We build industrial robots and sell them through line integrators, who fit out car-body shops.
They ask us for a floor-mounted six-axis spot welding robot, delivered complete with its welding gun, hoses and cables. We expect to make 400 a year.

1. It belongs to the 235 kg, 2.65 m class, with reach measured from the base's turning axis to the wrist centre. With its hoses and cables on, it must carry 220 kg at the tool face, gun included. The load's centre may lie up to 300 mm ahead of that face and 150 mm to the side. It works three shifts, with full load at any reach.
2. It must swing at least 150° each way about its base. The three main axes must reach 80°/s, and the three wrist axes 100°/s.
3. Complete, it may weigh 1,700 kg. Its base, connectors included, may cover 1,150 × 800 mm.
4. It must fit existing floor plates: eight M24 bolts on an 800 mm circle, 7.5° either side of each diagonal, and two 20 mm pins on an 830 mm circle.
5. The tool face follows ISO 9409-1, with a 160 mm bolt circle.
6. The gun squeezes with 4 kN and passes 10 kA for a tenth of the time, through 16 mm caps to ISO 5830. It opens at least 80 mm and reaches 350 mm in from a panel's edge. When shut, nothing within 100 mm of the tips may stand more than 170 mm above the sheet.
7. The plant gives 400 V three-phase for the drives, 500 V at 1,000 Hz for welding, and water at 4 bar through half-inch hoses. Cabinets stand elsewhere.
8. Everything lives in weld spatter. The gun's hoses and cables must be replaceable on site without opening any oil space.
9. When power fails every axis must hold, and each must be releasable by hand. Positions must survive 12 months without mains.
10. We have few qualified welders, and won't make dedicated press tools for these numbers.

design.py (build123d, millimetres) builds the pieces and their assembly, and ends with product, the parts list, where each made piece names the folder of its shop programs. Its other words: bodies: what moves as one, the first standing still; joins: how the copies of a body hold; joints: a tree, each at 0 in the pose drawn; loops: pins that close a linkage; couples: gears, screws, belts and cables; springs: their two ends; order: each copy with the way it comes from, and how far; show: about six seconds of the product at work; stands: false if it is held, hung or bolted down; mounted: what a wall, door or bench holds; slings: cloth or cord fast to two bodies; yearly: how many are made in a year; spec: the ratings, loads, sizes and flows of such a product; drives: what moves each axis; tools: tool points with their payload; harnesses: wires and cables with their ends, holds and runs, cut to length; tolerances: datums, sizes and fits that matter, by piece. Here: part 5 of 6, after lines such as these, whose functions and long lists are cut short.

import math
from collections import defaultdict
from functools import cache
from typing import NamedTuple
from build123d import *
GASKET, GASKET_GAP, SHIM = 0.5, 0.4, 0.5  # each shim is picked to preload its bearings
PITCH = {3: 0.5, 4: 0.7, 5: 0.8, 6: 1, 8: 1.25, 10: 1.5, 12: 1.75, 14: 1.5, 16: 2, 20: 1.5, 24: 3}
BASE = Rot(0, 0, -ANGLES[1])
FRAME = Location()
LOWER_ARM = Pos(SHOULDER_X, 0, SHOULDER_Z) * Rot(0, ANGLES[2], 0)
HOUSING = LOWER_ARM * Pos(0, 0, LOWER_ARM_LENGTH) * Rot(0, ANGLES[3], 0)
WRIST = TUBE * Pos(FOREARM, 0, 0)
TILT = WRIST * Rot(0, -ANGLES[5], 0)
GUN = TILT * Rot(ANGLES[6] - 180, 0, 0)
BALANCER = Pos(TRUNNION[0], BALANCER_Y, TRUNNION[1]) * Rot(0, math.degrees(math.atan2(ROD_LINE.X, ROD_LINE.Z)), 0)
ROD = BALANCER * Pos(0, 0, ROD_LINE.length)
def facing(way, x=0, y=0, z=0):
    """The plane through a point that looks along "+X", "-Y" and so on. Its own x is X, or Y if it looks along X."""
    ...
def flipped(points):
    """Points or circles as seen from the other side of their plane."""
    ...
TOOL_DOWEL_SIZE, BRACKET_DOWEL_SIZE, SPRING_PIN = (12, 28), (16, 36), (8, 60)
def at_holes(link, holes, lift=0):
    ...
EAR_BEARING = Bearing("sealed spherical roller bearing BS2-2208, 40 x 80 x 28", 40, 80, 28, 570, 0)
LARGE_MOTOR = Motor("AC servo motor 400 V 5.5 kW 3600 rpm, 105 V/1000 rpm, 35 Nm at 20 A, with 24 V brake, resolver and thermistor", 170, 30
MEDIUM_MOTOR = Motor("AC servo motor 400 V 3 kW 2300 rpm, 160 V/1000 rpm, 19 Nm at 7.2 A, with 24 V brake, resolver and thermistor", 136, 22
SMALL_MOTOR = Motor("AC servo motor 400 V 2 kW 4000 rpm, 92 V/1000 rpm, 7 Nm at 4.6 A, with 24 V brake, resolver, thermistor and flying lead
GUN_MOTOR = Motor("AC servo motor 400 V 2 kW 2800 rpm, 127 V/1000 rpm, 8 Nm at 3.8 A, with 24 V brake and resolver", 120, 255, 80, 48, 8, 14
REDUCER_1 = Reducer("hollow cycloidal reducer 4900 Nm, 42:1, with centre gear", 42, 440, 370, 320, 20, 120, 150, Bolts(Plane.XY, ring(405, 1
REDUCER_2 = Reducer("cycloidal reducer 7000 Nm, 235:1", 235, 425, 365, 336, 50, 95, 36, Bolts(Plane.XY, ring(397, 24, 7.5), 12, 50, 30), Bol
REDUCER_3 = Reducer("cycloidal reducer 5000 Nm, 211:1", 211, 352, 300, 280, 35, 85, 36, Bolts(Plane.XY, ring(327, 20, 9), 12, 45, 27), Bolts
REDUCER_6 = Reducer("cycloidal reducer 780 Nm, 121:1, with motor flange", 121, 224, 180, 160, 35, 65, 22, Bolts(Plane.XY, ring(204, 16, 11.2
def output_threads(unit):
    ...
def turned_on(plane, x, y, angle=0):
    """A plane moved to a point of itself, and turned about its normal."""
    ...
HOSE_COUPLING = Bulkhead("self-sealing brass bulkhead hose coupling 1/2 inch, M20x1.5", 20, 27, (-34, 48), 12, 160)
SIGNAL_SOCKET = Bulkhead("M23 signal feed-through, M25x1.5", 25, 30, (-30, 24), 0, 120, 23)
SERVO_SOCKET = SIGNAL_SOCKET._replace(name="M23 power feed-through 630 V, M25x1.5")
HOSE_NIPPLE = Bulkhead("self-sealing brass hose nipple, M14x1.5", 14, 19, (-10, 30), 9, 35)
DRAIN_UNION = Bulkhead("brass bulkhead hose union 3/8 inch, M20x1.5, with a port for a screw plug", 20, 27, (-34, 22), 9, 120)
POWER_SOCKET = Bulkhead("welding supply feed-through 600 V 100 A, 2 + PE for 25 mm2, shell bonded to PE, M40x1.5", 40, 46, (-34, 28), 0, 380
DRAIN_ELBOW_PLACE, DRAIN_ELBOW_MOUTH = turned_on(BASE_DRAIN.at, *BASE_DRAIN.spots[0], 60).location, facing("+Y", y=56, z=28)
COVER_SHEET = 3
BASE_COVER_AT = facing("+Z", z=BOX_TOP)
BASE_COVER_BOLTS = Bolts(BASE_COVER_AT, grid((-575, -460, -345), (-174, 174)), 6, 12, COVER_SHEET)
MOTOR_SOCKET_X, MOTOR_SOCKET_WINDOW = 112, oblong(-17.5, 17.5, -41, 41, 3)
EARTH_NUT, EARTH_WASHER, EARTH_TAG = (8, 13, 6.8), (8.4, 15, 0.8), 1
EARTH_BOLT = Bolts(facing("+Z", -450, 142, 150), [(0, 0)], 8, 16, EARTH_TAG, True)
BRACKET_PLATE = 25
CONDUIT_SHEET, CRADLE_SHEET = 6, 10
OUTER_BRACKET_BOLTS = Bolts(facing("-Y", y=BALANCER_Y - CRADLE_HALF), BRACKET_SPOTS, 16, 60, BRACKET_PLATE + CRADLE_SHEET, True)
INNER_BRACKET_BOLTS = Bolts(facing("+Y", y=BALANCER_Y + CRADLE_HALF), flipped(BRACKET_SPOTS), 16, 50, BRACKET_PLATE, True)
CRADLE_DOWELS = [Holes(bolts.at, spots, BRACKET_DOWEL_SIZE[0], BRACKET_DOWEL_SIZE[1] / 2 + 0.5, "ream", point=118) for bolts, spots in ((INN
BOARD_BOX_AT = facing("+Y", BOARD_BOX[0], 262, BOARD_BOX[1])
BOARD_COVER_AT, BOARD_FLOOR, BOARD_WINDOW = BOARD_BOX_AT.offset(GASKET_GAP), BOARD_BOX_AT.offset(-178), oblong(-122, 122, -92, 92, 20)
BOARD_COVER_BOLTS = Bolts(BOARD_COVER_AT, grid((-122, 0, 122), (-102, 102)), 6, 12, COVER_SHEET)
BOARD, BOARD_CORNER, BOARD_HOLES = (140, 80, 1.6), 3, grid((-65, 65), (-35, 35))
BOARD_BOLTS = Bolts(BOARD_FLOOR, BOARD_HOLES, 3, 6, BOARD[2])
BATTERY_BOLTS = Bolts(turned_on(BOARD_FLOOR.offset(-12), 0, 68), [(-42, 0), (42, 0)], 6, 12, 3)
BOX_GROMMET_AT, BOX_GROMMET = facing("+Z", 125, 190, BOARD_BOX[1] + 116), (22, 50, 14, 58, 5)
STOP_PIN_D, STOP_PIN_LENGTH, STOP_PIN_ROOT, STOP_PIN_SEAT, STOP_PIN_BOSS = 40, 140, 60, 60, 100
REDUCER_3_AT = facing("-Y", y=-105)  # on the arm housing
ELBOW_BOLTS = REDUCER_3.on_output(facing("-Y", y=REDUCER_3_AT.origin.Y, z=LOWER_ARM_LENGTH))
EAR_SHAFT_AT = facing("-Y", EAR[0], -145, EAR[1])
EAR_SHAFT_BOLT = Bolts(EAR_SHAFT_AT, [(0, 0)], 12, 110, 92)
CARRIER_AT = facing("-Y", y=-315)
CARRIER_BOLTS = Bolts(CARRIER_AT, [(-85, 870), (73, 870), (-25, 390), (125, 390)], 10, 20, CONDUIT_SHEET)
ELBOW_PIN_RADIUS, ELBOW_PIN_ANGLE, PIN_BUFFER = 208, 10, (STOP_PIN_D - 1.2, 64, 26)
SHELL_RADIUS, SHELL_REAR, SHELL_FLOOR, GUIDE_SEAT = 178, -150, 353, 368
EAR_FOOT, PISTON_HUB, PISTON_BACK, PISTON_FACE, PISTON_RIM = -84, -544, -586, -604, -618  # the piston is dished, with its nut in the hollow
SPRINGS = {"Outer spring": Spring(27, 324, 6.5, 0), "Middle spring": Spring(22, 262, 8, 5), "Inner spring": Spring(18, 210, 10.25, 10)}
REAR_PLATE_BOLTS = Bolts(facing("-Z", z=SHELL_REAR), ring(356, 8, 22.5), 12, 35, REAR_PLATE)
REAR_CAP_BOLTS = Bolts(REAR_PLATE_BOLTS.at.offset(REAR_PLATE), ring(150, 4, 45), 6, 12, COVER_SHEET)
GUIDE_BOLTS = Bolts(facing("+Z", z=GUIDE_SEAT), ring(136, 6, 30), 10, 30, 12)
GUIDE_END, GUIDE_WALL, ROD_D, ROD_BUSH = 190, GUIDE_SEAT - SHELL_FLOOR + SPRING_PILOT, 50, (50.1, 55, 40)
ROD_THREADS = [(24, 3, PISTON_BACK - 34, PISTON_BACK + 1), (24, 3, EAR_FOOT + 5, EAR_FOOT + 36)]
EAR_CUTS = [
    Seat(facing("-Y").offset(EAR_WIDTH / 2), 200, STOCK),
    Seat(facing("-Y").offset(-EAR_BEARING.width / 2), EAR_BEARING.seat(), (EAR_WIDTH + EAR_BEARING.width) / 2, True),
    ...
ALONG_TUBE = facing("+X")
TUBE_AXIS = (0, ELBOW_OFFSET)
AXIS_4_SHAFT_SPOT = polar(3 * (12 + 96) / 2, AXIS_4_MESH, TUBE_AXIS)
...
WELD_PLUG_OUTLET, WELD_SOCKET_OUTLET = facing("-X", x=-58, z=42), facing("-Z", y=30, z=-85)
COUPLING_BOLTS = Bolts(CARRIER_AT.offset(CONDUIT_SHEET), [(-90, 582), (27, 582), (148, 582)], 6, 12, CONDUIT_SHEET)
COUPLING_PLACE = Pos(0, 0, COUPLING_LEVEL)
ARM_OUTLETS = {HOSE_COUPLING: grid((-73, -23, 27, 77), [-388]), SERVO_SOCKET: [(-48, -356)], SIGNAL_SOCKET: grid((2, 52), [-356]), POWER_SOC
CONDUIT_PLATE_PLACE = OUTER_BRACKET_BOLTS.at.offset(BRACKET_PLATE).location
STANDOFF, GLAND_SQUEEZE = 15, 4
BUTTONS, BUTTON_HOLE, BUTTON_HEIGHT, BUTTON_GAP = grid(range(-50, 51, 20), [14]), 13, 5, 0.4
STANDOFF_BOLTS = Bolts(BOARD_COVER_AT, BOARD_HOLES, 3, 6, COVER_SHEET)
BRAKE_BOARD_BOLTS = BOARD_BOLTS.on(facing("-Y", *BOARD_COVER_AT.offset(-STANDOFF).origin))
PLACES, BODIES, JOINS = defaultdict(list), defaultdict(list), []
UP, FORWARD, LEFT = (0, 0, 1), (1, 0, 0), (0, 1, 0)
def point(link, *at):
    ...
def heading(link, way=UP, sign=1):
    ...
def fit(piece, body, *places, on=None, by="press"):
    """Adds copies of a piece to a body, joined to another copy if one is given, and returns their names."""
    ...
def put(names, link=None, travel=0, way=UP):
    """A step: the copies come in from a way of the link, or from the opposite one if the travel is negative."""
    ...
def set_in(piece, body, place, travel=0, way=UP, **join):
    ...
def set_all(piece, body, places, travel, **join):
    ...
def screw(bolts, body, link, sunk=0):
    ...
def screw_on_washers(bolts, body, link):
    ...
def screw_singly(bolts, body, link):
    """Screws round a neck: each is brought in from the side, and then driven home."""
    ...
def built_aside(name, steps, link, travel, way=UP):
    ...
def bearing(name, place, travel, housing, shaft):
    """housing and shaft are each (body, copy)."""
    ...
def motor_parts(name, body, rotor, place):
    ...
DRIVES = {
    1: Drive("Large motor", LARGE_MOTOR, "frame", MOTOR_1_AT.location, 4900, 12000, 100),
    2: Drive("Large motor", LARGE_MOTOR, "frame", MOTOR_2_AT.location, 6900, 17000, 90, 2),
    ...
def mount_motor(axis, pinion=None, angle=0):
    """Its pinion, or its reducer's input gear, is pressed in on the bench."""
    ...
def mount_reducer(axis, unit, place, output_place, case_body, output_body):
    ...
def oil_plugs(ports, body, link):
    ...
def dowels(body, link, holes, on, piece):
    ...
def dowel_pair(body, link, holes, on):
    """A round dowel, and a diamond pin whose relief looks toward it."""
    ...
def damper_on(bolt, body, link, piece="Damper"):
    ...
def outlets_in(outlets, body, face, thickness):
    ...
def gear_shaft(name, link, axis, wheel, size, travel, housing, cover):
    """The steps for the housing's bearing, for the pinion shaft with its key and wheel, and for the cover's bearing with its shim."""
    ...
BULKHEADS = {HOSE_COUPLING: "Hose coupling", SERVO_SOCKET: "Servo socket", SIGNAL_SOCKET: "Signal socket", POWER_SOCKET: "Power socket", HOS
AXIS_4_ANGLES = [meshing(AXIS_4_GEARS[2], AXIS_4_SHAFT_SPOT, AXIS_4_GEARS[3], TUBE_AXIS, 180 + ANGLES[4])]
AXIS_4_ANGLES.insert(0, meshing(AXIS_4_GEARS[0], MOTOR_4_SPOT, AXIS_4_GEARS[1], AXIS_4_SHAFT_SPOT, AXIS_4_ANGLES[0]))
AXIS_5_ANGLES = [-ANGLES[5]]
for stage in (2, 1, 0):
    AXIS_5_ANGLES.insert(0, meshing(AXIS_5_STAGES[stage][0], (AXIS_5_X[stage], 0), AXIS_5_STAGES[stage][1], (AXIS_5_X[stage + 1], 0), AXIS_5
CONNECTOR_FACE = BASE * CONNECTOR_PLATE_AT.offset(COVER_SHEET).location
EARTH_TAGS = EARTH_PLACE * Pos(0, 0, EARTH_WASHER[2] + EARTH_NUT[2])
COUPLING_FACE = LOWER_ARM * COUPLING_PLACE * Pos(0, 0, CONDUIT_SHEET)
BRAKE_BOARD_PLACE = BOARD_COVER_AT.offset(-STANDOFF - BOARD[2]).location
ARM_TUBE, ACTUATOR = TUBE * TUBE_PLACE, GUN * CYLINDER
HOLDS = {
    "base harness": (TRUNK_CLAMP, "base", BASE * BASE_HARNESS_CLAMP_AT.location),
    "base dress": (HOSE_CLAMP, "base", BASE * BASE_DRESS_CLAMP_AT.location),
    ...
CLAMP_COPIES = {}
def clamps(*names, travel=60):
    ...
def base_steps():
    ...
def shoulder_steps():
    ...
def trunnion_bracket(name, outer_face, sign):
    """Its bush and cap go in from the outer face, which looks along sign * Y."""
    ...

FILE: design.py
def balancer_steps():
    shaft = LOWER_ARM * EAR_SHAFT_AT.location
    ear_bearing = ROD * facing("-Y", y=EAR_BEARING.width / 2).location
    guide = [set_in("Rod guide", "balancer", BALANCER), *(set_in("Rod bush", "balancer", BALANCER * Pos(0, 0, z), travel, on="Rod guide-1") for z, travel in ((GUIDE_END + 1, -45), (GUIDE_SEAT + 11 - ROD_BUSH[2], 45)))]
    rod = [set_in("Balancer rod", "balancer rod", ROD), set_in("Piston", "balancer rod", ROD, -80), set_in("Piston nut", "balancer rod", ROD * facing("-Z", z=PISTON_BACK).location, 30)]
    unit = [
        set_in("Balancer shell", "balancer", BALANCER),
        *built_aside("rod guide", guide, BALANCER, 220),
        screw(GUIDE_BOLTS, "balancer", BALANCER),
        *(set_in(name, "balancer", ROD * Pos(0, 0, PISTON_FACE + spring.rise), -510) for name, spring in SPRINGS.items()),
        *built_aside("piston rod", rod, BALANCER, -620),
        set_in("Rod ear", "balancer rod", ROD, 40),
        bearing("Ear bearing", ear_bearing, 40, ("balancer rod", "Rod ear-1"), ("lower arm", None)),
        set_in("Ear spacer", "lower arm", shaft * Pos(0, 0, 22), -15),
        set_in("Rear plate", "balancer", BALANCER * REAR_PLATE_BOLTS.at.location, 20),
        screw(REAR_PLATE_BOLTS, "balancer", BALANCER),
    ]
    return [
        *built_aside("balancer", unit, BALANCER, -200),
        set_in("Ear shaft", "lower arm", shaft, 110),
        screw(EAR_SHAFT_BOLT, "lower arm", LOWER_ARM),
        *(dowels("frame", FRAME, holes, "Frame-1", "Bracket dowel") for holes in CRADLE_DOWELS),
        *trunnion_bracket("inner bracket", INNER_BRACKET_BOLTS.at.origin.Y + BRACKET_PLATE, 1),
        *screw_on_washers(INNER_BRACKET_BOLTS, "frame", FRAME),
        *trunnion_bracket("outer bracket", OUTER_BRACKET_BOLTS.at.origin.Y - BRACKET_PLATE, -1),
        set_in("Conduit plate", "frame", CONDUIT_PLATE_PLACE, 20),
        *screw_on_washers(OUTER_BRACKET_BOLTS, "frame", FRAME),
        *clamps("cradle"),
        set_in("Rear cap", "balancer", BALANCER * REAR_CAP_BOLTS.at.location, 20),
        screw(REAR_CAP_BOLTS, "balancer", BALANCER),
    ]


def upper_arm_steps():
    body, housing, tube = "arm housing", ("arm housing", "Arm housing-1"), ("wrist", "Arm tube-1")
    on_axis = lambda way, x: HOUSING * facing(way, x, *TUBE_AXIS).location
    floor_bearing, shaft, cover_bearing = gear_shaft("Axis 4 shaft", HOUSING, turned_on(ALONG_TUBE, *AXIS_4_SHAFT_SPOT, AXIS_4_ANGLES[1]), "Axis 4 first wheel", AXIS_4_SHAFT, -110, housing, "Gear cover-1")
    steps = [
        set_in("Arm housing", body, HOUSING),
        *mount_reducer(3, REDUCER_3, HOUSING * REDUCER_3_AT.location, LOWER_ARM * ELBOW_BOLTS.at.offset(-REDUCER_3.height).location, body, "lower arm"),
        *mount_motor(3),
        bearing("Tube front bearing", on_axis("+X", FRONT_BEARING_X), 70, housing, tube),
        set_in("Tube front seal", body, on_axis("-X", HOUSING_FRONT), -20, on="Arm housing-1"),
        set_in("Stop pin", body, HOUSING * ELBOW_PIN_BOLT.at.location, 50),
        screw(ELBOW_PIN_BOLT, body, HOUSING),
        set_in("Stop pin buffer", body, HOUSING * ELBOW_PIN_BOLT.at.offset(STOP_PIN_LENGTH - PIN_BUFFER[2] - 1).location, 30, on="Stop pin-2"),
        *built_aside("arm tube", [
            set_in("Arm tube", "wrist", ARM_TUBE),
            set_in("Wear tube", "wrist", ARM_TUBE, 780, on="Arm tube-1"),
            *clamps("tube"),
            {"put": fit("Edge strip", "wrist", ARM_TUBE, on="Arm tube-1", by="clamp"), "in_place": "wound"},
            set_in("Tube pad", "wrist", ARM_TUBE * TUBE_PAD_BOLT.at.location, 15),
            screw(TUBE_PAD_BOLT, "wrist", ARM_TUBE),
        ], ARM_TUBE, 530),
        bearing("Tube rear bearing", on_axis("-X", REAR_BEARING_X), 160, housing, ("wrist", None)),
        set_in("Tube spacer", "wrist", ARM_TUBE, -130),
        set_in("Tube key", "wrist", ARM_TUBE * TUBE_KEY_FLOOR.location, 30, on="Arm tube-1"),
        *floor_bearing,
        *shaft,
        set_in("Axis 4 wheel", "wrist", ARM_TUBE, -100, on="Arm tube-1"),
        *cover_bearing,
        set_in("Tube nut", "wrist", ARM_TUBE * facing("-Z", z=AXIS_4_WHEEL.face[0]).location, 50),
        *dowel_pair(body, HOUSING, dowel_holes(GEAR_COVER_AT, flipped(GEAR_COVER_DOWELS)), "Arm housing-1"),
        set_in("Gear cover gasket", body, HOUSING * GEAR_COVER_AT.location, 50),
        *built_aside("gear cover", [set_in("Gear cover", body, HOUSING), set_in("Tube rear seal", body, on_axis("+X", REAR_SEAL_AT.origin.X + 0.5), -20, on="Gear cover-1")], ARM_TUBE, -50),
        screw(GEAR_COVER_BOLTS, body, HOUSING),
        *oil_plugs([*GEAR_COVER_OIL, *HOUSING_OIL], body, HOUSING),
        set_in("Tube liner", "wrist", ARM_TUBE, -130),
        screw(LINER_BOLTS, "wrist", ARM_TUBE),
        set_in("Cable hood", body, HOUSING, -30, FORWARD),
        screw(HOOD_BOLTS, body, HOUSING),
        *mount_motor(4, "Axis 4 pinion", AXIS_4_ANGLES[0] - MOTOR_4_TURN),
        set_in("Elbow plate", body, HOUSING * ELBOW_PLATE_AT.location, 20),
        screw(ELBOW_PLATE_BOLTS, body, HOUSING),
        set_in("Loop plate", body, HOUSING * LOOP_PLATE_BOLTS.at.location, 20),
        screw(LOOP_PLATE_BOLTS, body, HOUSING),
        *clamps("elbow harness", "elbow dress", "loop harness", "loop dress"),
    ]
    return [*built_aside("upper arm", steps, HOUSING, 100, LEFT), screw(ELBOW_BOLTS, "lower arm", LOWER_ARM)]

def wrist_steps():
    body, tilt, housing = "wrist", "tilt housing", ("wrist", "Wrist housing-1")
    shafts = [turned_on(GEAR_SIDE, x, 0, angle) for x, angle in zip(AXIS_5_X, AXIS_5_ANGLES)]
    first_seat, first, first_bearing = gear_shaft("Axis 5 first shaft", WRIST, shafts[1], "Axis 5 first wheel", AXIS_5_FIRST_SHAFT, 60, housing, "Wrist cover-1")
    second_seat, second, second_bearing = gear_shaft("Axis 5 second shaft", WRIST, shafts[2], "Axis 5 second wheel", AXIS_5_SECOND_SHAFT, 100, housing, "Wrist cover-1")
    steps = [set_in("Wrist housing", body, WRIST)]
    for side, kind, trunnion in ((GEAR_SIDE, "Tilt bearing", "Tilt trunnion-2"), (CABLE_SIDE, "Sealed tilt bearing", "Tilt trunnion-1")):
        steps += [set_in("Tilt seal", body, WRIST * side.offset(CHEEK_INSIDE + 0.5).location, 60, on=housing[1]), bearing(kind, WRIST * side.offset(TILT_BEARING_Y).location, 60, housing, (tilt, trunnion))]
        steps.append(set_in("Tilt shim", tilt, WRIST * side.offset(TRUNNION_FLANGE - SHIM).location, 40))
    steps += [
        *built_aside("tilt housing", [
            set_in("Tilt housing", tilt, TILT),
            *mount_reducer(6, REDUCER_6, TILT * REDUCER_6_AT.location, GUN * REDUCER_6_AT.location, tilt, "gun"),
            *mount_motor(6),
            set_in("Motor cap", tilt, TILT, -30, FORWARD),
            screw(MOTOR_CAP_BOLTS, tilt, TILT),
            *(step for bolt in TILT_BUFFER_BOLTS for step in damper_on(bolt, tilt, TILT, "Tilt buffer")),
        ], WRIST, 320, FORWARD),
        *(set_in("Tilt trunnion", tilt, TILT * side.location, -70, on="Tilt housing-1") for side in (GEAR_SIDE, CABLE_SIDE)),
        screw(TILT_CABLE_BOLTS, tilt, TILT),
        *first_seat,
        *second_seat,
        set_in("Axis 5 wheel", tilt, TILT * GEAR_SIDE.location, 40),
        set_all("Spring pin", tilt, [TILT * TILT_GEAR_BOLTS.at.location * Pos(x, y, -TILT_PIN_DEPTH) for x, y in TILT_PINS], 80, on="Tilt trunnion-2"),
        screw(TILT_GEAR_BOLTS, tilt, TILT),
        set_in("Sealing cap", tilt, TILT * GEAR_SIDE.offset(TRUNNION_TOP + 2).location, 30, on="Axis 5 wheel-1"),
        *first,
        *second,
        *first_bearing,
        *second_bearing,
        *mount_motor(5, "Axis 5 pinion", -AXIS_5_ANGLES[0]),
        *dowel_pair(body, WRIST, dowel_holes(WRIST_COVER_BOLTS.at, WRIST_COVER_DOWELS), housing[1]),
        set_in("Wrist cover gasket", body, WRIST * WRIST_COVER_BOLTS.at.location, 70),
        set_in("Wrist cover", body, WRIST, 70, LEFT),
        screw(WRIST_COVER_BOLTS, body, WRIST),
        *oil_plugs(WRIST_COVER_OIL, body, WRIST),
        set_in("Wrist gland", body, WRIST * WRIST_GLAND_AT.location, 40, on=housing[1]),
        *dowel_pair(body, WRIST, dowel_holes(WRIST_BOLTS.at, WRIST_DOWELS), housing[1]),
        set_in("Turning disc", "gun", GUN * DISC_PLACE, 20),
        screw(DISC_BOLTS, "gun", GUN, 50),
    ]
    return [*built_aside("wrist", steps, WRIST, 30, FORWARD), *screw_singly(WRIST_BOLTS, body, WRIST)]


def closing_steps():
    """The boards, and the covers that go on over the arm's harness."""
    cover = BOARD_COVER_AT.location
    return [
        set_in("Measurement board", "frame", BOARD_FLOOR.location, 160),
        screw(BOARD_BOLTS, "frame", FRAME),
        set_in("Battery", "frame", BATTERY_BOLTS.at.location, 170),
        screw(BATTERY_BOLTS, "frame", FRAME),
        set_in("Box grommet", "frame", BOX_GROMMET_AT.location, 25, on="Frame-1"),
        set_in("Dress carrier", "lower arm", LOWER_ARM * CARRIER_AT.location, 20),
        screw(CARRIER_BOLTS, "lower arm", LOWER_ARM),
        set_in("Coupling plate", "lower arm", LOWER_ARM * COUPLING_PLACE, -20, LEFT),
        screw(COUPLING_BOLTS, "lower arm", LOWER_ARM),
        *outlets_in(ARM_OUTLETS, "lower arm", COUPLING_FACE, CONDUIT_SHEET),
        *clamps("carrier foot", "carrier head"),
        set_in("Board cover gasket", "frame", BOARD_BOX_AT.location, 20),
        *built_aside("board cover", [
            set_in("Board cover", "frame", cover),
            set_all("Button boot", "frame", [cover * Pos(x, y, COVER_SHEET) for x, y in BUTTONS], 10, on="Board cover-1"),
            set_all("Standoff", "frame", [cover * Pos(x, y, -STANDOFF) for x, y in BOARD_HOLES], -10),
            screw(STANDOFF_BOLTS, "frame", FRAME),
            set_in("Brake release board", "frame", BRAKE_BOARD_PLACE, -20),
            screw(BRAKE_BOARD_BOLTS, "frame", FRAME),
        ], cover, 40),
        screw(BOARD_COVER_BOLTS, "frame", FRAME),
        set_in("Cable cover gasket", "wrist", WRIST * CABLE_COVER_BOLTS.at.location, 40),
        set_in("Cable cover", "wrist", WRIST, -40, LEFT),
        screw(CABLE_COVER_BOLTS, "wrist", WRIST),
        *clamps("wrist"),
        set_in("Base cover", "base", BASE * BASE_COVER_AT.location, 20),
        screw(BASE_COVER_BOLTS, "base", BASE),
    ]


def cylinder_steps():
    body, nut, motor = "gun cylinder", "gun nut", ACTUATOR * GUN_MOTOR_AT.location
    return [
        set_in("Bearing block", body, ACTUATOR),
        bearing("Screw bearing", ACTUATOR * Pos(0, 0, BLOCK_Z), -35, (body, "Bearing block-1"), ("gun screw", None)),
        *built_aside("ball screw", [
            put([*fit("Ball screw", "gun screw", ACTUATOR), *fit("Ball nut", nut, ACTUATOR)]),
            set_in("Nut carrier", nut, ACTUATOR, -370),
            screw(BALL_NUT_BOLTS, nut, ACTUATOR),
            set_in("Screw bellows", nut, ACTUATOR, -330, on="Ball nut-1"),
        ], ACTUATOR, 330),
        set_in("Screw lock nut", "gun screw", ACTUATOR * facing("-Z", z=BLOCK_Z).location, 50),
        set_in("Gun motor plate", body, ACTUATOR * MOTOR_PLATE_PLACE, -50),
        screw(BLOCK_BOLTS, body, ACTUATOR),
        put(motor_parts("Gun motor", body, "gun rotor", motor), motor, 60),
        *screw_singly(GUN_MOTOR.bolts(Plane.XY), body, motor),
        *(step for pulley, turns, y, shaft in (("Pulley", "gun screw", 0, "Ball screw-1"), ("Motor pulley", "gun rotor", BELT_CENTRES, "Gun motor rotor-1")) for step in (
            set_in("Pulley key", turns, ACTUATOR * Pos(0, y) * PULLEY_KEY_FLOOR.location, 10, on=shaft),
            set_in(pulley, turns, ACTUATOR * Pos(0, y, PULLEY_Z), -30, on=shaft),
        )),
        {"put": fit("Belt", body, ACTUATOR * Pos(0, 0, PULLEY_Z)), "in_place": "wound"},  # it is hooked round the flanged pulley, and slid onto the plain one
        set_in("Belt cover", body, ACTUATOR, -35),
        screw(BELT_COVER_BOLTS, body, ACTUATOR),
        set_in("Tail bellows", nut, ACTUATOR, 35, on="Ball nut-1"),
        set_in("Screw guard", nut, ACTUATOR * GUARD_PLACE, 90),
        screw(GUARD_BOLTS, nut, ACTUATOR),
        *(set_in("Pivot shim", nut, ACTUATOR * trunnion.at.location, 25) for trunnion in CARRIER_TRUNNIONS),
    ]


def water_sleeve(arm, body):
    place = GUN * facing("+X", arm.butt - WATER_SLEEVE_BACK, 0, arm.axis).location
    rings = [set_in("Water O-ring", body, place * Pos(0, 0, (low + high) / 2), travel) for (_, low, high), travel in zip(WATER_SLEEVE_GROOVES, (-8, 8))]
    return built_aside(f"{body} water sleeve", [set_in("Water sleeve", body, place), *rings], place, 160)


def threaded_in(piece, body, on):
    """A cooling tube is pushed into its arm first, and sleeve and shank are threaded over it."""
    return {"put": fit(piece, body, GUN, on=on), "in_place": "threaded"}


def gun_shims(piece, body, pivot, half, travel, way=UP):
    return put(fit(piece, body, *(GUN * facing(side, pivot[0], 0, pivot[1]).offset(half).location for side in ("-Y", "+Y"))), GUN, travel, way)


def lever_steps():
    """The cylinder's nut carrier is caught between the two levers as the second goes on."""
    body = "gun lever"
    steps = [set_in("Lever bridge", body, GUN), set_in("Moving arm", body, GUN, 20, FORWARD), set_in("Arm clamp plate", body, GUN * BRIDGE_PLATE_PLACE, -10), screw(MOVING_ARM_BOLTS, body, GUN)]
    steps += [dowels(body, GUN, holes, "Lever bridge-1", "Tool dowel") for holes in BRIDGE_DOWELS]
    for name, place, bolts, inward in zip(("Right lever", "Left lever"), LEVER_PLACES, (BRIDGE_BOLTS, BRIDGE_FAR_BOLTS), ("+Y", "-Y")):
        pivot, eye = (facing(inward, x, 0, z) for x, z in (GUN_PIVOT, NUT_PIVOT))
        lever = [
            set_in(name, body, GUN * place),
            set_in("Pivot bush", body, GUN * (-pivot).offset(LEVER_HALF + GUN_PLATE).location, 20, on=f"{name}-1"),
            set_in("Pivot bush", body, GUN * eye.offset(-LEVER_HALF).location, 20, on=f"{name}-1"),
        ]
        steps += [*built_aside(name.lower(), lever, GUN * bolts.at.location, 25), screw(bolts, body, GUN)]
        if bolts is BRIDGE_BOLTS:
            steps += built_aside("gun cylinder", cylinder_steps(), GUN, 130, LEFT)
    shunt = [set_in("Shunt braid", body, GUN * Pos(-k * BRAID_THICKNESS, 0, k * BRAID_THICKNESS), 20 * k, Vector(-1, 0, 1).normalized()) for k in range(BRAIDS)]
    shunt += [set_in("Shunt lug", side, GUN * bolts.at.location, -20, LEFT) for side, bolts in ((body, SHUNT_LEVER_BOLTS), ("gun", SHUNT_TERMINAL_BOLTS))]
    return [
        *steps,
        *built_aside("shunt", shunt, GUN, -20, FORWARD),
        *screw_on_washers(SHUNT_LEVER_BOLTS, body, GUN),
        threaded_in("Arm cooling tube", body, "Moving arm-1"),
        *water_sleeve(MOVING_ARM, body),
        *built_aside("electrode holder", [set_in("Electrode holder", body, GUN * HOLDER_PLACE), set_in("Water elbow", body, GUN * Pos(TIP_X, 0, MOVING_ARM.axis), -35, on="Electrode holder-1")], GUN, 140, FORWARD),
        set_in("Holder clamp", body, GUN, 30, on="Electrode holder-1", by="clamp"),
        screw(MOVING_ARM.clamp_bolts, body, GUN),
        set_in("Stem cooling tube", body, GUN * Pos(TIP_X, 0, 0), -20, on="Water elbow-1"),
        set_in("Electrode stem", body, GUN * Pos(TIP_X, 0, 0), -100, on="Electrode holder-1"),
        set_in("Electrode cap", body, GUN * facing("-Z", TIP_X, 0, STEM_FOOT).location, 10, on="Electrode stem-1"),
    ]


def gun_steps():
    body, pivot, bracket = "gun", GUN * PIVOT_PLACE, GUN * WELD_BRACKET_PLACE
    steps = [set_in("Transformer", body, GUN)]
    for k, (place, back) in enumerate(zip(CHEEK_PLACES, ("+Y", "-Y")), 1):
        steps += [
            set_in("Gun cheek", body, GUN * place, 60, LEFT),
            screw(TRANSFORMER_BOLTS, body, GUN * place, 160),
            set_in("Cylinder bush", body, GUN * facing(back, ACTUATOR_PIVOT[0], 0, ACTUATOR_PIVOT[1]).offset(-CHEEK_HALF).location, 20, on=f"Gun cheek-{k}"),
        ]
    nipples = lambda *ports: [set_all("Hose nipple", body, at_holes(GUN, holes), 12) for holes in ports]
    steps += [
        *built_aside("gun lever", lever_steps(), GUN, 150),
        gun_shims("Pivot shim", body, GUN_PIVOT, CHEEK_HALF - GUN_SHIM, 90, FORWARD),
        set_in("Gun pivot", body, pivot, 160, on="Gun cheek-1"),
        set_in("Pivot washer", body, pivot * PIVOT_BOLT.at.location, 10),
        screw(PIVOT_BOLT, body, pivot),
        *screw_on_washers(SHUNT_TERMINAL_BOLTS, body, GUN),
        *built_aside("fixed arm", [
            set_in("Gun front plate", body, GUN * FRONT_PLATE_PLACE),
            set_in("Insulating pad", body, GUN * FRONT_PLATE_PLACE * Pos(0, 0, FRONT_PLATE), 10),
            set_in("Fixed arm", body, GUN, 20, FORWARD),
            set_all("Insulating tube", body, at_holes(GUN, FIXED_ARM_BOLTS), 30),
            set_in("Insulating pad", body, GUN * FRONT_PLATE_PLACE * Pos(0, 0, -INSULATION), -10),
            set_in("Arm clamp plate", body, GUN * FRONT_PLATE_PLACE * Pos(0, 0, -INSULATION - CLAMP_PLATE), -10),
            screw(FIXED_ARM_BOLTS, body, GUN),
            *water_sleeve(FIXED_ARM, body),
            set_in("Bent shank", body, GUN, 70, FORWARD),
            threaded_in("Shank cooling tube", body, "Fixed arm-1"),
            set_in("Shank clamp", body, GUN, 30, on="Bent shank-1", by="clamp"),
            screw(FIXED_ARM.clamp_bolts, body, GUN),
            set_in("Electrode cap", body, GUN * Pos(TIP_X, 0, FIXED_TIP - CAP_LENGTH), 10, on="Bent shank-1"),
        ], GUN, 40, FORWARD),
        *(screw(CHEEK_FRONT_BOLTS, body, GUN * place) for place in CHEEK_PLACES),
        set_in("Conductor bar", body, GUN * BAR_PLACE, -20),
        *screw_on_washers(BAR_ARM_BOLTS, body, GUN),
        *screw_on_washers(BAR_TERMINAL_BOLTS, body, GUN),
        set_in("Gun back plate", body, GUN * BACK_PLATE_PLACE, -20),
        *(screw(CHEEK_REAR_BOLTS, body, GUN * place) for place in CHEEK_PLACES),
        *clamps("gun"),
        gun_shims("Cylinder shim", "gun cylinder", ACTUATOR_PIVOT, CHEEK_HALF - SIDE_GAP, 55),
        *(set_all("Shoulder screw", "gun cylinder", at_holes(ACTUATOR, holes), 60) for holes in BLOCK_TRUNNIONS),
        set_in("Water block", body, GUN, -20, LEFT),
        screw(WATER_BLOCK_BOLTS, body, GUN),
        *nipples(*WATER_PORTS, TRANSFORMER_PORTS),
        set_in("Heat switch", body, GUN, -20, LEFT),
        screw(HEAT_SWITCH_BOLTS, body, GUN),
        set_in("Sensor box", body, GUN * SENSOR_BOX_BOLTS.at.location, 20),
        screw(SENSOR_BOX_BOLTS, body, GUN),
        set_in("Weld bracket", body, bracket, -20, LEFT),
        screw(WELD_BRACKET_BOLTS, body, GUN),
        set_in("Weld socket", body, bracket, -12),
        set_in("Weld socket cap", body, bracket * facing("-Y", y=-72, z=-40).location, 20, on="Weld socket-1"),
        set_in("Weld plug", body, bracket, 20),
        screw(WELD_PLUG_BOLTS, body, bracket),
    ]
    return [
        set_in("Tool dowel", body, GUN * ADAPTER_PLACE * Pos(*TOOL_DOWEL, -14), 20, on="Turning disc-1"),
        *built_aside("adapter", [
            set_in("Adapter plate", body, GUN * ADAPTER_PLACE),
            set_in("Centring ring", body, GUN * ADAPTER_PLACE, 35, on="Adapter plate-1"),
            set_in("Tool dowel", body, GUN * BACK_PLATE_PLACE * Pos(*GUN_DOWEL, -TOOL_DOWEL_SIZE[1] / 2), 20, on="Adapter plate-1"),
            set_in("Manifold", body, GUN, -20, FORWARD),
            screw(MANIFOLD_BOLTS, body, GUN),
            *nipples(*MANIFOLD_PORTS),
        ], GUN, 90, FORWARD),
        screw(TOOL_BOLTS, body, GUN),
        *built_aside("gun", steps, GUN, 30, FORWARD),
        screw(GUN_BOLTS, body, GUN),
        *(set_all("Hose elbow", side, [place * Rot(0, 0, turn) for place, turn in zip(at_holes(GUN, arm.ports), turns)], 12) for side, arm, turns in ((body, FIXED_ARM, (30, 30)), ("gun lever", MOVING_ARM, (90, 150)))),
    ]


ORDER = [*base_steps(), *shoulder_steps(), *balancer_steps(), *upper_arm_steps(), *wrist_steps(), *closing_steps(), *gun_steps()]

# ================================================================ wiring
#
# The drives, the weld timer, the water's flow switches and the two-channel stop circuit stand in cabinets of their own; all lines end at the base's connector plate.
#   Rail                      Source                   Load                                                      Line
#   400 V, 3 phases, 20 A     a drive for each axis    motor 2; motors 1 and 3 take 16 A at their rating         4x6 and 4x4 screened, 600 V
#   400 V, 3 phases, 7.2 A    a drive for each axis    motors 4 and 5; motor 6 takes 4.6 A                       4x1.5 and 4x1 screened, 600 V
#   RELEASE, 24 V, 3.5 A      the stop circuit         the six brakes' only supply in operation                  3x0.75, then 2x0.5 each, 600 V
#   +24VB, 0.7 A, fuse 2 A    a key switch             the release buttons; it is dead in operation              the same 3x0.75
#   +24V, 0.1 A, fuse 0.5 A   the cabinet              measurement board, six resolvers and six thermistors      2x2x0.25 and 4x2x0.14 screened
#   VBAT, 3.6 V, 0.4 mA       the battery              the measurement board's controller, to count turns        its own lead
#   500 V, 1000 Hz, 55 A      the weld timer           the gun's transformer                                     three sheathed 25 mm2 cores
#   400 V, 3.8 A and 24 V     the seventh drive        the gun's motor, brake and resolver                       6x1 and 6x0.14 screened
#   24 V and field bus        the cell                 sensor box and heat switch                                4x0.25 screened
#   PE                        the cabinet              the base's earth stud, each motor's case, the transformer a core in each power line
#   Water, 4 bar, 6 l/min     the cell, inhibited      the transformer's winding                                 two hoses
#   Water, 4 bar, 4 l/min     the cell, inhibited      rectifier, fixed and moving electrode in turn             two hoses
# The cables have PUR sheaths that bear weld spatter. The motor cables' screens are clamped all round in the metal shells of the plugs at both ends,
# and the signal cables' screens run through on a pin of their own to the board's screen bar, which is screwed to the frame
# The welding current is given as its heating mean: 180 A for a tenth of the time, which is 10 kA at the tips.
# RELEASE comes through two monitored contactors in series, and the coils return to an earthed 0VB: a stop, a broken wire or a short to earth lets the brakes fall in.

RESOLVER_NETS = ["EXC", "GND", "SIN{}P", "SIN{}N", "COS{}P", "COS{}N", "HOT{}", "GND", "SHIELD"]  # four twisted pairs, and the screen's drain wire
MOTOR_NETS = ["U{}", "V{}", "W{}", "PE", "BRAKE{}", "0VB"]
SERIAL_NETS = ["+24V", "GND", "A", "B", "SHIELD"]
BRAKE_SUPPLY_NETS = ["+24VB", "0VB", "RELEASE"]
SIGNAL_COLOURS, POWER_COLOURS = ["white", "brown", "green", "yellow", "grey", "pink", "blue", "red"], ["brown", "black", "grey", "green-yellow", "red", "blue"]
DRESS_LINES = ["hose 0", "hose 1", "hose 2", "hose 3", "servo", "resolver", "bus", "weld"]
MOTOR_LINES = {1: (16, 4), 2: (20, 6), 3: (16, 4), 4: (7.2, 1.5), 5: (7.2, 1.5), 6: (4.6, 1)}  # amps and mm2
WELD_CORES = [("WELD U", "black", 55), ("WELD V", "black", 55), ("PE", "green-yellow", 0)]
MOTOR_6_PLUGS = {"motor": ("Mini-Fit 2x3", 10), "signal": ("Micro-Fit 2x5", -10)}  # in line, in the sealed room under the cable cover


def led(link, *points):
    return [[round(v) for v in point(link, *at)] for at in points]


def tied(*via):
    return {"via": list(via), "cover": "ties"}


def braided(*via):
    return {"via": list(via), "cover": "braid"}


def sleeved(*via):
    return {"via": list(via), "cover": "sleeve"}


def in_conduit(*via):
    return {"via": list(via), "cover": "conduit 54"}


def fanned(hold, side, lengths):
    """The dress pack's lines from a clamp to their couplings; the two that carry power are sleeved."""
    runs = {line: [hold, length, f"{line} {side}"] for line, length in zip(DRESS_LINES, lengths)}
    return [sleeved(*run) if line in ("servo", "weld") else run for line, run in runs.items()]


def to_motor(axis, hold, lengths, *points):
    return [sleeved(hold, lengths[0], *points, f"motor {axis}"), [hold, lengths[1], *points, f"signal {axis}"]]


def held(*names):
    return {name: {"by": CLAMP_COPIES[name], "at": point(HOLDS[name][2], 0, 0, HOLDS[name][0].height), "along": heading(HOLDS[name][2], LEFT)} for name in names}


def breakout(link, at, along):
    return {"at": point(link, *at), "along": heading(link, along)}


def plugged(copy, by, mouth, **more):
    return {"on": copy, "by": by, "at": point(mouth), "out": heading(mouth), **more}


def on_bulkhead(size, copy, above, by="fitting", **more):
    mouth = facing("+Z" if above else "-Z", z=size.ends[above])
    return plugged(f"{BULKHEADS[size]}-{copy}", by, PLACES[BULKHEADS[size]][copy - 1] * mouth.location, **more)


def cable(kind, start, end, nets, amps, pins=None):
    """pins: each core's at the two ends, if they aren't counted from 1."""
    colours, pins = POWER_COLOURS if amps > 1 else SIGNAL_COLOURS, pins or [(k, k) for k in range(1, len(nets) + 1)]
    cores = [[net, *map(str, pins[k]), *(("bare", 0) if net == "SHIELD" else (colours[k], amps if k < 3 else min(amps, 0.5) * (net != "PE")))] for k, net in enumerate(nets)]
    return {"kind": kind, "from": start, "to": end, "cores": cores}


def resolver_cable(axis, start):
    return cable("4x2x0.14 screened robot cable", start, f"signal {axis}", [net.format(axis) for net in RESOLVER_NETS], 0.01) | {"d": 4.6}


def motor_ends(axis, kinds=None, **more):
    drive = DRIVES[axis]
    kinds = kinds or [f"M{thread} {pins}" for thread, pins in zip(drive.motor.plugs, (6, 12))]
    return {f"{line} {axis}": plugged(drive.part("stator"), kind, drive.place * mouth.location, **more) for line, kind, mouth in zip(MOTOR_6_PLUGS, kinds, drive.motor.sockets)}


def inline_plug(line, way, **more):
    kind, z = MOTOR_6_PLUGS[line]
    return {"by": kind, "at": point(WRIST, -130, -148, z), "out": heading(WRIST, FORWARD, way), "row": heading(WRIST, LEFT), "body": "wrist", **more}


def earth_tag(copy, place, way):
    return {"on": copy, "by": "ring M8", "at": point(place), "out": heading(place, way), "row": heading(place)}

def arm_harness():
    socket = CONNECTOR_FACE * facing("-Z", MOTOR_SOCKET_X, 0, -COVER_SHEET).location
    ends = {
        "power": plugged("Motor socket-1", "heavy-duty 28", socket, row=heading(socket, LEFT)),
        "serial": on_bulkhead(SIGNAL_SOCKET, 3, False, "M23 6", keyed="insert turned 80 degrees"),
        **{name: end for axis in range(1, 5) for name, end in motor_ends(axis, keyed="numbered sleeves").items()},
        **motor_ends(5, keyed="numbered sleeves", exit=heading(WRIST, FORWARD, -1)),
        **{f"{line} 6": inline_plug(line, -1, mates=f"Motor 6 leads.{line} plug") for line in MOTOR_6_PLUGS},
        **{f"resolver {axis}": {"board": "Measurement board-1", "ref": f"J{axis}", "keyed": "numbered sleeves"} for axis in DRIVES},
        "earth": earth_tag("Earth stud-1", EARTH_TAGS, (-1, 0, 0)),
        "board": {"board": "Measurement board-1", "ref": "J7"},
        "brake supply": {"board": "Brake release board-1", "ref": "J1"},
        "brakes": {"board": "Brake release board-1", "ref": "J2"},
    }
    holds = held("base harness", "stand harness", "stand return", "shoulder", "arm foot", "arm head", "elbow harness", "loop harness", "tube") | {
        "partition": {"by": "Wrist gland-1", **breakout(WRIST * WRIST_GLAND_AT.location, (0, 0, WRIST_GLAND_SIZE / 2), FORWARD)},
        "frame fork": breakout(FRAME, (28, 92, 885), (0, 0.65, 0.76)),
        "gland": {"by": "Box grommet-1", **breakout(BOX_GROMMET_AT.location, (0, 0, -4), UP)},
        "box": breakout(FRAME, (125, 190, 560), UP),
        "motor 4 fork": breakout(HOUSING, (175, 90, 345), LEFT),
        "motor 3 fork": breakout(HOUSING, (-30, 130, -130), FORWARD),
        "wrist fork": breakout(WRIST, (-480, -20, 0), (1, -1, 0)),
    }
    runs = [
        tied("power", 228, "base harness"),
        ["power", 160, "earth"],
        ["serial", 200, "base harness"],
        ["base harness", 1055, *led(BASE, (-215, 110, 70), (-85, 175, 55), (35, 115, 55)), [25, 22, 165], [19, 24, 380], "stand harness"],
        tied("stand harness", 183, "frame fork"),
        *to_motor(1, "frame fork", (635, 690), [25, 180, 925], [-10, 320, 860], [-160, 390, 720]),
        *to_motor(2, "frame fork", (480, 440), [35, 180, 925], [45, 325, 845]),
        tied("frame fork", 425, [60, 175, 905], [105, 210, 790], "gland"),
        ["gland", 57, "box"],
        *(["box", length, [150, 185, 500], [138 + 19 * axis, 150, 520], f"resolver {axis}"] for axis, length in zip(DRIVES, (210, 195, 200, 215, 205, 220))),
        ["box", 115, "board"],
        ["box", 145, [150, 200, 530], [160, 230, 575], "brake supply"],
        tied("box", 185, [160, 200, 520], [200, 225, 575], "brakes"),
        tied("frame fork", 515, [28, 112, 950], [30, 42, 1015], [32, -32, 935], "stand return"),
        tied("stand return", 722, [50, -38, 620], [90, -55, 480], [170, -130, 430], [220, -215, 445], [290, -280, 475], "shoulder"),
        tied("shoulder", 868, *led(LOWER_ARM, (20, -240, -20), (80, -195, 170)), "arm foot"),
        ["arm foot", 175, "arm head"],
        tied("arm head", 922, *led(LOWER_ARM, (0, -245, 960), (30, -260, 1170)), *led(HOUSING, (60, -250, 200), (150, -170, 325)), "elbow harness"),
        tied("elbow harness", 158, "motor 4 fork"),
        *to_motor(4, "motor 4 fork", (340, 360), *led(HOUSING, (215, 185, 305), (265, 199, 215))),
        tied("motor 4 fork", 690, *led(HOUSING, (190, 150, 280), (205, 145, 100), (130, 130, -100)), "motor 3 fork"),
        *to_motor(3, "motor 3 fork", (395, 435), *led(HOUSING, (-200, 200, -115), (-240, 250, -30))),
        tied("motor 3 fork", 340, "loop harness"),
        ["loop harness", 1775, *led(HOUSING, (-500, 25, -205), (-640, 15, -130), (-660, 5, 30), (-580, 0, 155), (-450, 0, 175), (-272, 0, 174), (-100, -6, 174), (60, -28, 186)), *led(ARM_TUBE, (32, 0, 250)), "tube"],
        tied("tube", 185, "wrist fork"),
        *to_motor(5, "wrist fork", (215, 270), *led(WRIST, (-425, -125, -5))),
        tied("wrist fork", 350, *led(WRIST, (-420, -120, 40), (-340, -165, 45)), "partition"),
        *to_motor(6, "partition", (93, 100)),
    ]
    supply = [[net, str(25 + k), str(k + 1), colour, amps] for k, (net, colour, amps) in enumerate(zip(BRAKE_SUPPLY_NETS, ("red", "blue", "white"), (0.7, 3.5, 3.5)))]
    cables = [cable("2x2x0.25 screened robot cable", "serial", "board", SERIAL_NETS, 0.1), {"kind": "3x0.75 robot cable 600 V", "from": "power", "to": "brake supply", "cores": supply}]
    wires = [["PE", "power.28", "earth.1", "6 mm2 flex 600 V green-yellow"]]
    for axis, (amps, size) in MOTOR_LINES.items():
        power = [net.format(axis) for net in MOTOR_NETS]
        cables += [
            cable(f"4x{size} screened robot cable 600 V", "power", f"motor {axis}", power[:4], amps, [(4 * axis - 4 + k, k) for k in range(1, 5)]),
            cable("2x0.5 robot cable 600 V", "brakes", f"motor {axis}", power[4:], 0.7, [(axis, 5), (axis + 6, 6)]),
            resolver_cable(axis, f"resolver {axis}"),
        ]
    return {"name": "Arm harness", "after": "Box grommet-1", "ends": ends, "holds": holds, "runs": runs, "wires": wires, "cables": cables}


def motor_6_leads():
    """Fine wires in a sleeve and a screened cable, which take the twist of axis 5. They come with the motor, and are drawn through the trunnion before their housings go on."""
    ends = motor_ends(6, ("lead", "lead")) | {f"{line} plug": inline_plug(line, 1, mates=f"Arm harness.{line} 6", fitted_in_place=True) for line in MOTOR_6_PLUGS}
    amps = [*[MOTOR_LINES[6][0]] * 3, 0, 0.5, 0.5]
    wires = [[net.format(6), f"motor plug.{k + 1}", f"motor 6.{k + 1}", f"0.75 mm2 flex 600 V {POWER_COLOURS[k]}", amps[k]] for k, net in enumerate(MOTOR_NETS)]
    runs = [[f"{line} plug", length, *led(WRIST, (-40, -192, z)), f"{line} 6"] for (line, (_, z)), length in zip(MOTOR_6_PLUGS.items(), (250, 285))]
    return {"name": "Motor 6 leads", "after": "Box grommet-1", "ends": ends, "runs": [sleeved(*runs[0]), runs[1]], "wires": wires, "cables": [resolver_cable(6, "signal plug")]}


def weld_cables(start, end):
    return [{"kind": "1x25 robot cable 600 V", "d": 10, "from": start, "to": end, "cores": [[net, str(k), str(k), colour, amps]]} for k, (net, colour, amps) in enumerate(WELD_CORES, 1)]


def dress_pack(name, first, second, holds, runs, **more):
    """The same lines run in both halves; first and second are their ends, by line."""
    return {
        "name": name,
        "ends": {f"{line} {side}": end for side, ends in (("in", first), ("out", second)) for line, end in ends.items()},
        "holds": holds,
        "runs": runs,
        "cables": [
            *weld_cables("weld in", "weld out"),
            *({"kind": "white PU hose", "d": 17, "from": f"hose {k} in", "to": f"hose {k} out"} for k in range(4)),
            cable("6x1 screened robot cable orange", "servo in", "servo out", ["U7", "V7", "W7", "PE", "+24VG", "0VG"], 3.8),
            cable("6x0.14 screened robot cable grey", "resolver in", "resolver out", ["R1", "R2", "S1", "S3", "S2", "S4"], 0.01),
            cable("4x0.25 screened robot cable", "bus in", "bus out", ["+24VS", "0VS", "BUS A", "BUS B"], 0.3),
        ],
        **more,
    }


def dress_ends(hose, signal, power, above):
    return {
        **{f"hose {k}": on_bulkhead(HOSE_COUPLING, hose + k, above) for k in range(4)},
        "servo": on_bulkhead(SERVO_SOCKET, power, above, "M23 6", keyed="power insert"),
        **{line: on_bulkhead(SIGNAL_SOCKET, signal + k, above, "M23 6", keyed=f"insert turned {20 * k} degrees") for k, line in enumerate(("resolver", "bus"))},
        "weld": on_bulkhead(POWER_SOCKET, power, above, "M40 3", amps=100, mm2=25),
    }


def lower_dress_pack():
    first, second = dress_ends(1, 1, 1, False), dress_ends(5, 4, 2, False)
    runs = [
        *fanned("base dress", "in", (270, 270, 260, 260, 201, 196, 196, 174)),
        ["base dress", 1085, *led(BASE, (-200, -40, 45), (-70, -20, 50)), [-18, -15, 170], [-22, -10, 380], [-50, 15, 520], [-42, 28, 650], "stand dress"],
        tied("stand dress", 1280, [-80, 32, 915], [-210, 40, 985], [-366, 30, 933], [-498, -40, 874], [-527, -200, 865], [-460, -370, 790], [-355, -450, 670], "cradle"),
        in_conduit("cradle", 1015, [-152, -470, 530], [-27, -450, 505], [114, -430, 530], [236, -400, 621], [279, -380, 773], "carrier foot"),
        *fanned("carrier foot", "out", (425, 415, 415, 425, 358, 348, 358, 356)),
    ]
    return dress_pack("Lower dress pack", first, second, held("base dress", "stand dress", "cradle", "carrier foot"), runs, after="Cable cover-1")


def upper_dress_pack():
    first, motor = dress_ends(5, 4, 2, True), ACTUATOR * GUN_MOTOR_AT.location
    second = {
        **{f"hose {k}": nipple(13 + k) for k in range(4)},
        **{line: plugged("Gun motor stator-1", "M23 6", motor * mouth.location, keyed=f"{line} insert") for line, mouth in zip(("servo", "resolver"), GUN_MOTOR.sockets)},
        "bus": plugged("Sensor box-1", "M12 4", GUN * SENSOR_BOX_INLET.location),
        "weld": plugged("Weld socket-1", "M40 3", GUN * WELD_BRACKET_PLACE * WELD_PLUG_OUTLET.location, drawn="Weld plug-1", amps=135, mm2=35),
    }
    holds = held("carrier head", "elbow dress", "loop dress", "wrist", "gun") | {"under": breakout(GUN, (350, -30, -140), LEFT)}
    runs = [
        *fanned("carrier head", "in", (340, 325, 322, 330, 290, 280, 285, 288)),
        in_conduit("carrier head", 1480, *led(HOUSING, (28, -385, 15), (0, -425, 118), (55, -485, 216), (182, -520, 290), (290, -470, 320), (338, -300, 340), (320, -50, 380)), "elbow dress"),
        tied("elbow dress", 1430, *led(HOUSING, (240, 380, 375), (225, 440, 250), (205, 425, 100), (170, 375, -30), (70, 290, -160), (-60, 180, -215), (-170, 75, -220)), "loop dress"),
        ["loop dress", 2380, *led(HOUSING, (-534, 40, -290), (-703, 20, -223), (-765, 10, -66), (-682, 0, 130), (-520, 0, 205), (-272, 0, 211), (60, 12, 208)), *led(ARM_TUBE, (-15, 0, 300), (-90, -12, 480), (-195, -75, 690)), "wrist"],
        braided("wrist", 1250, *led(WRIST, (-30, -300, 0), (200, -380, 30)), *led(GUN, (330, 420, 60)), "gun"),
        *(["gun", 560 + 10 * k, *led(GUN, (348, 125, 80), (345, 150, 190), (290, 230, 225), (230, 220, 150)), f"hose {k} out"] for k in range(4)),
        *(["gun", length, *led(GUN, (360, 115, 70), (365, 40, 135), (365, -30, 138), (400, -100, 170), (480, -90, z)), f"{line} out"] for line, length, z in (("servo", 640, 280), ("resolver", 615, 250))),
        braided("gun", 310, *led(GUN, (350, 115, -70), (350, 60, -135)), "under"),
        ["under", 165, "bus out"],
        sleeved("under", 505, *led(GUN, (370, -190, -110), (430, -240, 10), (470, -210, 100)), "weld out"),
    ]
    return dress_pack("Upper dress pack", first, second, holds, runs)


def single_line(name, start, end, length, points, **lines):
    return {"name": name, "ends": {"a": start, "b": end}, "runs": [["a", length, *points, "b"]], **lines}


def nipple(copy):
    return on_bulkhead(HOSE_NIPPLE, copy, True)


def elbow(copy):
    return plugged(f"Hose elbow-{copy}", "fitting", PLACES["Hose elbow"][copy - 1] * ELBOW_MOUTH.location)


def gun_hose(name, colour, start, end, length, *points):
    return single_line(name, start, end, length, led(GUN, *points), cables=[{"kind": f"{colour} PU hose", "d": 15, "from": "a", "to": "b"}])


HARNESSES = [
    arm_harness(),
    motor_6_leads(),
    lower_dress_pack(),
    upper_dress_pack(),
    single_line(
        "Drain hose", plugged("Drain elbow-1", "fitting", BASE * DRAIN_ELBOW_PLACE * DRAIN_ELBOW_MOUTH.location), on_bulkhead(DRAIN_UNION, 1, False), 448, led(BASE, (-240, -110, 108), (-360, -114, 85)),
        cables=[{"kind": "black NBR oil hose", "d": 17, "from": "a", "to": "b"}], after="Box grommet-1",
    ),
    gun_hose("Water feed", "green", nipple(11), nipple(1), 430, (245, -100, 60), (300, -190, 15), (380, -210, 45)),
    gun_hose("Water return", "red", nipple(12), nipple(2), 350, (270, -80, 150), (320, -175, 110), (350, -195, 60)),
    gun_hose("Winding feed", "green", nipple(3), nipple(7), 570, (400, -140, -60), (410, -205, -148), (419, -210, -285), (470, -175, -380)),
    gun_hose("Winding return", "red", nipple(4), nipple(5), 505, (375, -140, -80), (410, -185, -180), (415, -185, -290), (445, -165, -365)),
    gun_hose("Rectifier feed", "blue", nipple(9), nipple(8), 840, (215, -85, 90), (225, -125, 0), (235, -95, -100), (330, 0, -250), (460, 30, -380)),
    gun_hose("Electrode feed", "blue", nipple(6), elbow(1), 510, (495, 60, -365), (540, 135, -355), (630, 150, -295), (755, 70, -215)),
    gun_hose("Electrode link", "blue", elbow(2), elbow(3), 640, (780, 85, -215), (700, 150, -215), (640, 165, -130), (630, 140, -20), (690, 90, 68)),
    gun_hose("Electrode return", "red", elbow(4), nipple(10), 840, (795, 85, 145), (690, 135, 125), (500, 125, 135), (400, 105, 160), (290, 20, 225), (225, -45, 190)),
    single_line(
        "Transformer lead", plugged("Weld socket-1", "lead", GUN * WELD_BRACKET_PLACE * WELD_SOCKET_OUTLET.location), plugged("Transformer-1", "lead", GUN * TRANSFORMER_INLET.offset(16).location), 83, [],
        cables=weld_cables("a", "b"),
    ),
    single_line(
        "Heat switch lead", plugged("Heat switch-1", "lead", GUN * facing("-X", 466, NEAR_CHEEK.origin.Y - 15, 58).location), plugged("Sensor box-1", "M12 4", GUN * SENSOR_BOX_BOLTS.at.location * Pos(-34, 16, 32), keyed="numbered sleeves"), 135, led(GUN, (430, -110, 30)),
        cables=[cable("3x0.25 cable grey", "a", "b", ["+24VS", "HOT", "0VS"], 0.05)],
    ),
    single_line(
        "Thermostat lead", plugged("Transformer-1", "lead", GUN * THERMOSTAT_OUTLET.location), plugged("Sensor box-1", "M12 4", GUN * SENSOR_BOX_BOLTS.at.location * Pos(34, 16, 32), keyed="numbered sleeves"), 125, [],
        cables=[cable("3x0.25 cable grey", "a", "b", ["+24VS", "WINDING HOT", "DIODES HOT"], 0.05)],
    ),
    single_line(
        "Earth strap", earth_tag("Earth stud-1", EARTH_TAGS * Pos(0, 0, EARTH_TAG), FORWARD), earth_tag("Screw M8x16-1", BASE * EARTH_BOLT.at.location, (-1, 0, 0)), 165, [],
        wires=[["PE", "a.1", "b.1", "16 mm2 flex 600 V green-yellow"]], after="Box grommet-1",
    ),
    single_line(
        "Battery lead", plugged("Battery-1", "lead", BATTERY_BOLTS.at.location * Pos(0, 0, 38)), {"board": "Measurement board-1", "ref": "J8"}, 70, [],
        wires=[["VBAT", "a.1", "b.1", "AWG24 red", 0.0004], ["GND", "a.2", "b.2", "AWG24 black", 0.0004]], after="Box grommet-1",
    ),
]

# ================================================================ pieces, joints and the product

IRON, CAST_ALUMINIUM, ALUMINIUM = "ductile iron", "aluminium A356", "aluminium 6061-T6"
SHEET_STEEL, GEAR_STEEL, SHAFT_STEEL, TEMPERED_STEEL = "mild steel S235", "case-hardening steel 16MnCr5", "steel C45", "alloy steel 42CrMo4"
WHITE, BLACK = "#e2e2e0 paint", "#242424 paint"

MADE = {
    (IRON, WHITE): ["Base", "Frame", "Lower arm", "Balancer shell", "Rod ear", "Arm housing", "Arm tube", "Tilt housing"],
    (IRON, "cast iron"): ["Piston"],
    (CAST_ALUMINIUM, WHITE): ["Gear cover", "Cable hood", "Wrist housing", "Wrist cover", "Cable cover", "Motor cap"],
    (GEAR_STEEL, "steel"): ["Axis 1 pinion", "Axis 4 pinion", "Axis 4 shaft", "Axis 4 first wheel", "Axis 4 wheel", "Axis 5 pinion", "Axis 5 first shaft", "Axis 5 second shaft", "Axis 5 first wheel", "Axis 5 second wheel", "Axis 5 wheel"],
    (SHAFT_STEEL, "steel"): ["Balancer rod", "Ear shaft", "Ear spacer", "Tube spacer", "Tilt trunnion", "Gun pivot", "Centring ring"],
    (TEMPERED_STEEL, WHITE): ["Stop pin"],
    (SHAFT_STEEL, WHITE): ["Stop block", "Rod guide", "Turning disc"],
    (SHAFT_STEEL, "zinc steel"): ["Nut carrier"],
    (SHEET_STEEL, WHITE): ["Base cover", "Connector plate", "Board cover", "Rear plate", "Rear cap", "Trunnion bracket"],
    (SHEET_STEEL, BLACK): ["Dress carrier", "Conduit plate"],
    (SHEET_STEEL, "zinc steel"): ["Coupling plate", "Cable stand", "Shoulder bracket", "Elbow plate", "Loop plate", "Weld bracket", "Screw guard", "Arm clamp plate"],
    (SHEET_STEEL, "blackened steel"): ["Tube pad", "Gun motor plate"],
    (ALUMINIUM, "aluminium"): ["Gun cheek", "Gun front plate", "Right lever", "Left lever", "Bearing block", "Belt cover"],
    (ALUMINIUM, "nickel"): ["Lever bridge", "Fixed arm", "Moving arm", "Shank clamp", "Holder clamp"],  # electroless, so that it lines the water bores too
    (ALUMINIUM, "anodised aluminium"): ["Manifold", "Water block"],
    ("copper", "tin"): ["Conductor bar"],
    (ALUMINIUM, BLACK): ["Adapter plate", "Gun back plate"],
    ("copper", "copper"): ["Bent shank", "Electrode holder", "Electrode stem"],
    ("brass CW617N", "brass"): ["Water sleeve", "Water elbow"],
    ("rubber", "black rubber"): ["Gear cover gasket", "Wrist cover gasket", "Cable cover gasket", "Board cover gasket"],
    ("acetal (POM)", "black plastic"): ["Cable sleeve", "Tube liner"],
    ("phenolic laminate", "brown plastic"): ["Insulating pad"],
    ("FR4", "green plastic"): ["Measurement board", "Brake release board"],
}


def bought(name, grams, material="steel", finish=None, **more):
    return {"bought": name, "material": material, "finish": finish or ("black rubber" if "rubber" in material else material), "grams": round(grams), **more}


def thread(d, pitch, start, end, male=False):
    return {"male": male, "d": d, "pitch": pitch, "from": [0, 0, start], "to": [0, 0, end]}


def tapped_holes(*taps):
    return [{"male": False, "d": tap.d, "pitch": PITCH[tap.d], "from": point(place), "to": point(place, 0, 0, -tap.depth)} for tap in taps for place in at_holes(FRAME, tap)]


PIECES = {name: {"folder": name.lower().replace(" ", "_"), "material": material, "finish": finish} for (material, finish), names in MADE.items() for name in names}
PIECES |= {name: {"folder": name.lower().replace(" ", "_"), "material": "spring steel", "finish": "steel"} for name in SPRINGS}
PIECES["Balancer rod"]["threads"] = [thread(*size, male=True) for size in ROD_THREADS]
PIECES["Rod ear"]["threads"] = tapped_holes(EAR_CUTS[-1])
PIECES |= {name: {"bought": "ISO4762 " + name.split()[1], "finish": "zinc steel"} for name in PLACES if name.startswith("Screw M")}

for name, motor in (("Large motor", LARGE_MOTOR), ("Medium motor", MEDIUM_MOTOR), ("Small motor", SMALL_MOTOR), ("Gun motor", GUN_MOTOR)):
    for part, share in (("stator", 650), ("rotor", 230), ("brake", 110), ("resolver", 10)):
        PIECES[f"{name} {part}"] = bought(motor.name, share * motor.kilograms, finish=None if part != "stator" else BLACK if motor is GUN_MOTOR else WHITE)
    if motor is not GUN_MOTOR:
        PIECES[f"{name} O-ring"] = {"bought": f"ORING {motor.spigot - 5}x3"}

for axis, unit in ((1, REDUCER_1), (2, REDUCER_2), (3, REDUCER_3), (6, REDUCER_6)):
    for part, share in (("case", 380), ("output", 350 if unit.bore else 432), ("disc", 90), ("centre gear", 90) if unit.bore else ("input gear", 8)):
        PIECES[f"Reducer {axis} {part}"] = bought(unit.name, share * unit.kilograms, finish=WHITE if part == "case" else None)
    PIECES[f"Reducer {axis} output"]["threads"] = tapped_holes(output_threads(unit))
    if not unit.motor:
        PIECES[f"Reducer {axis} O-ring"] = {"bought": f"ORING {unit.body - 5}x3"}
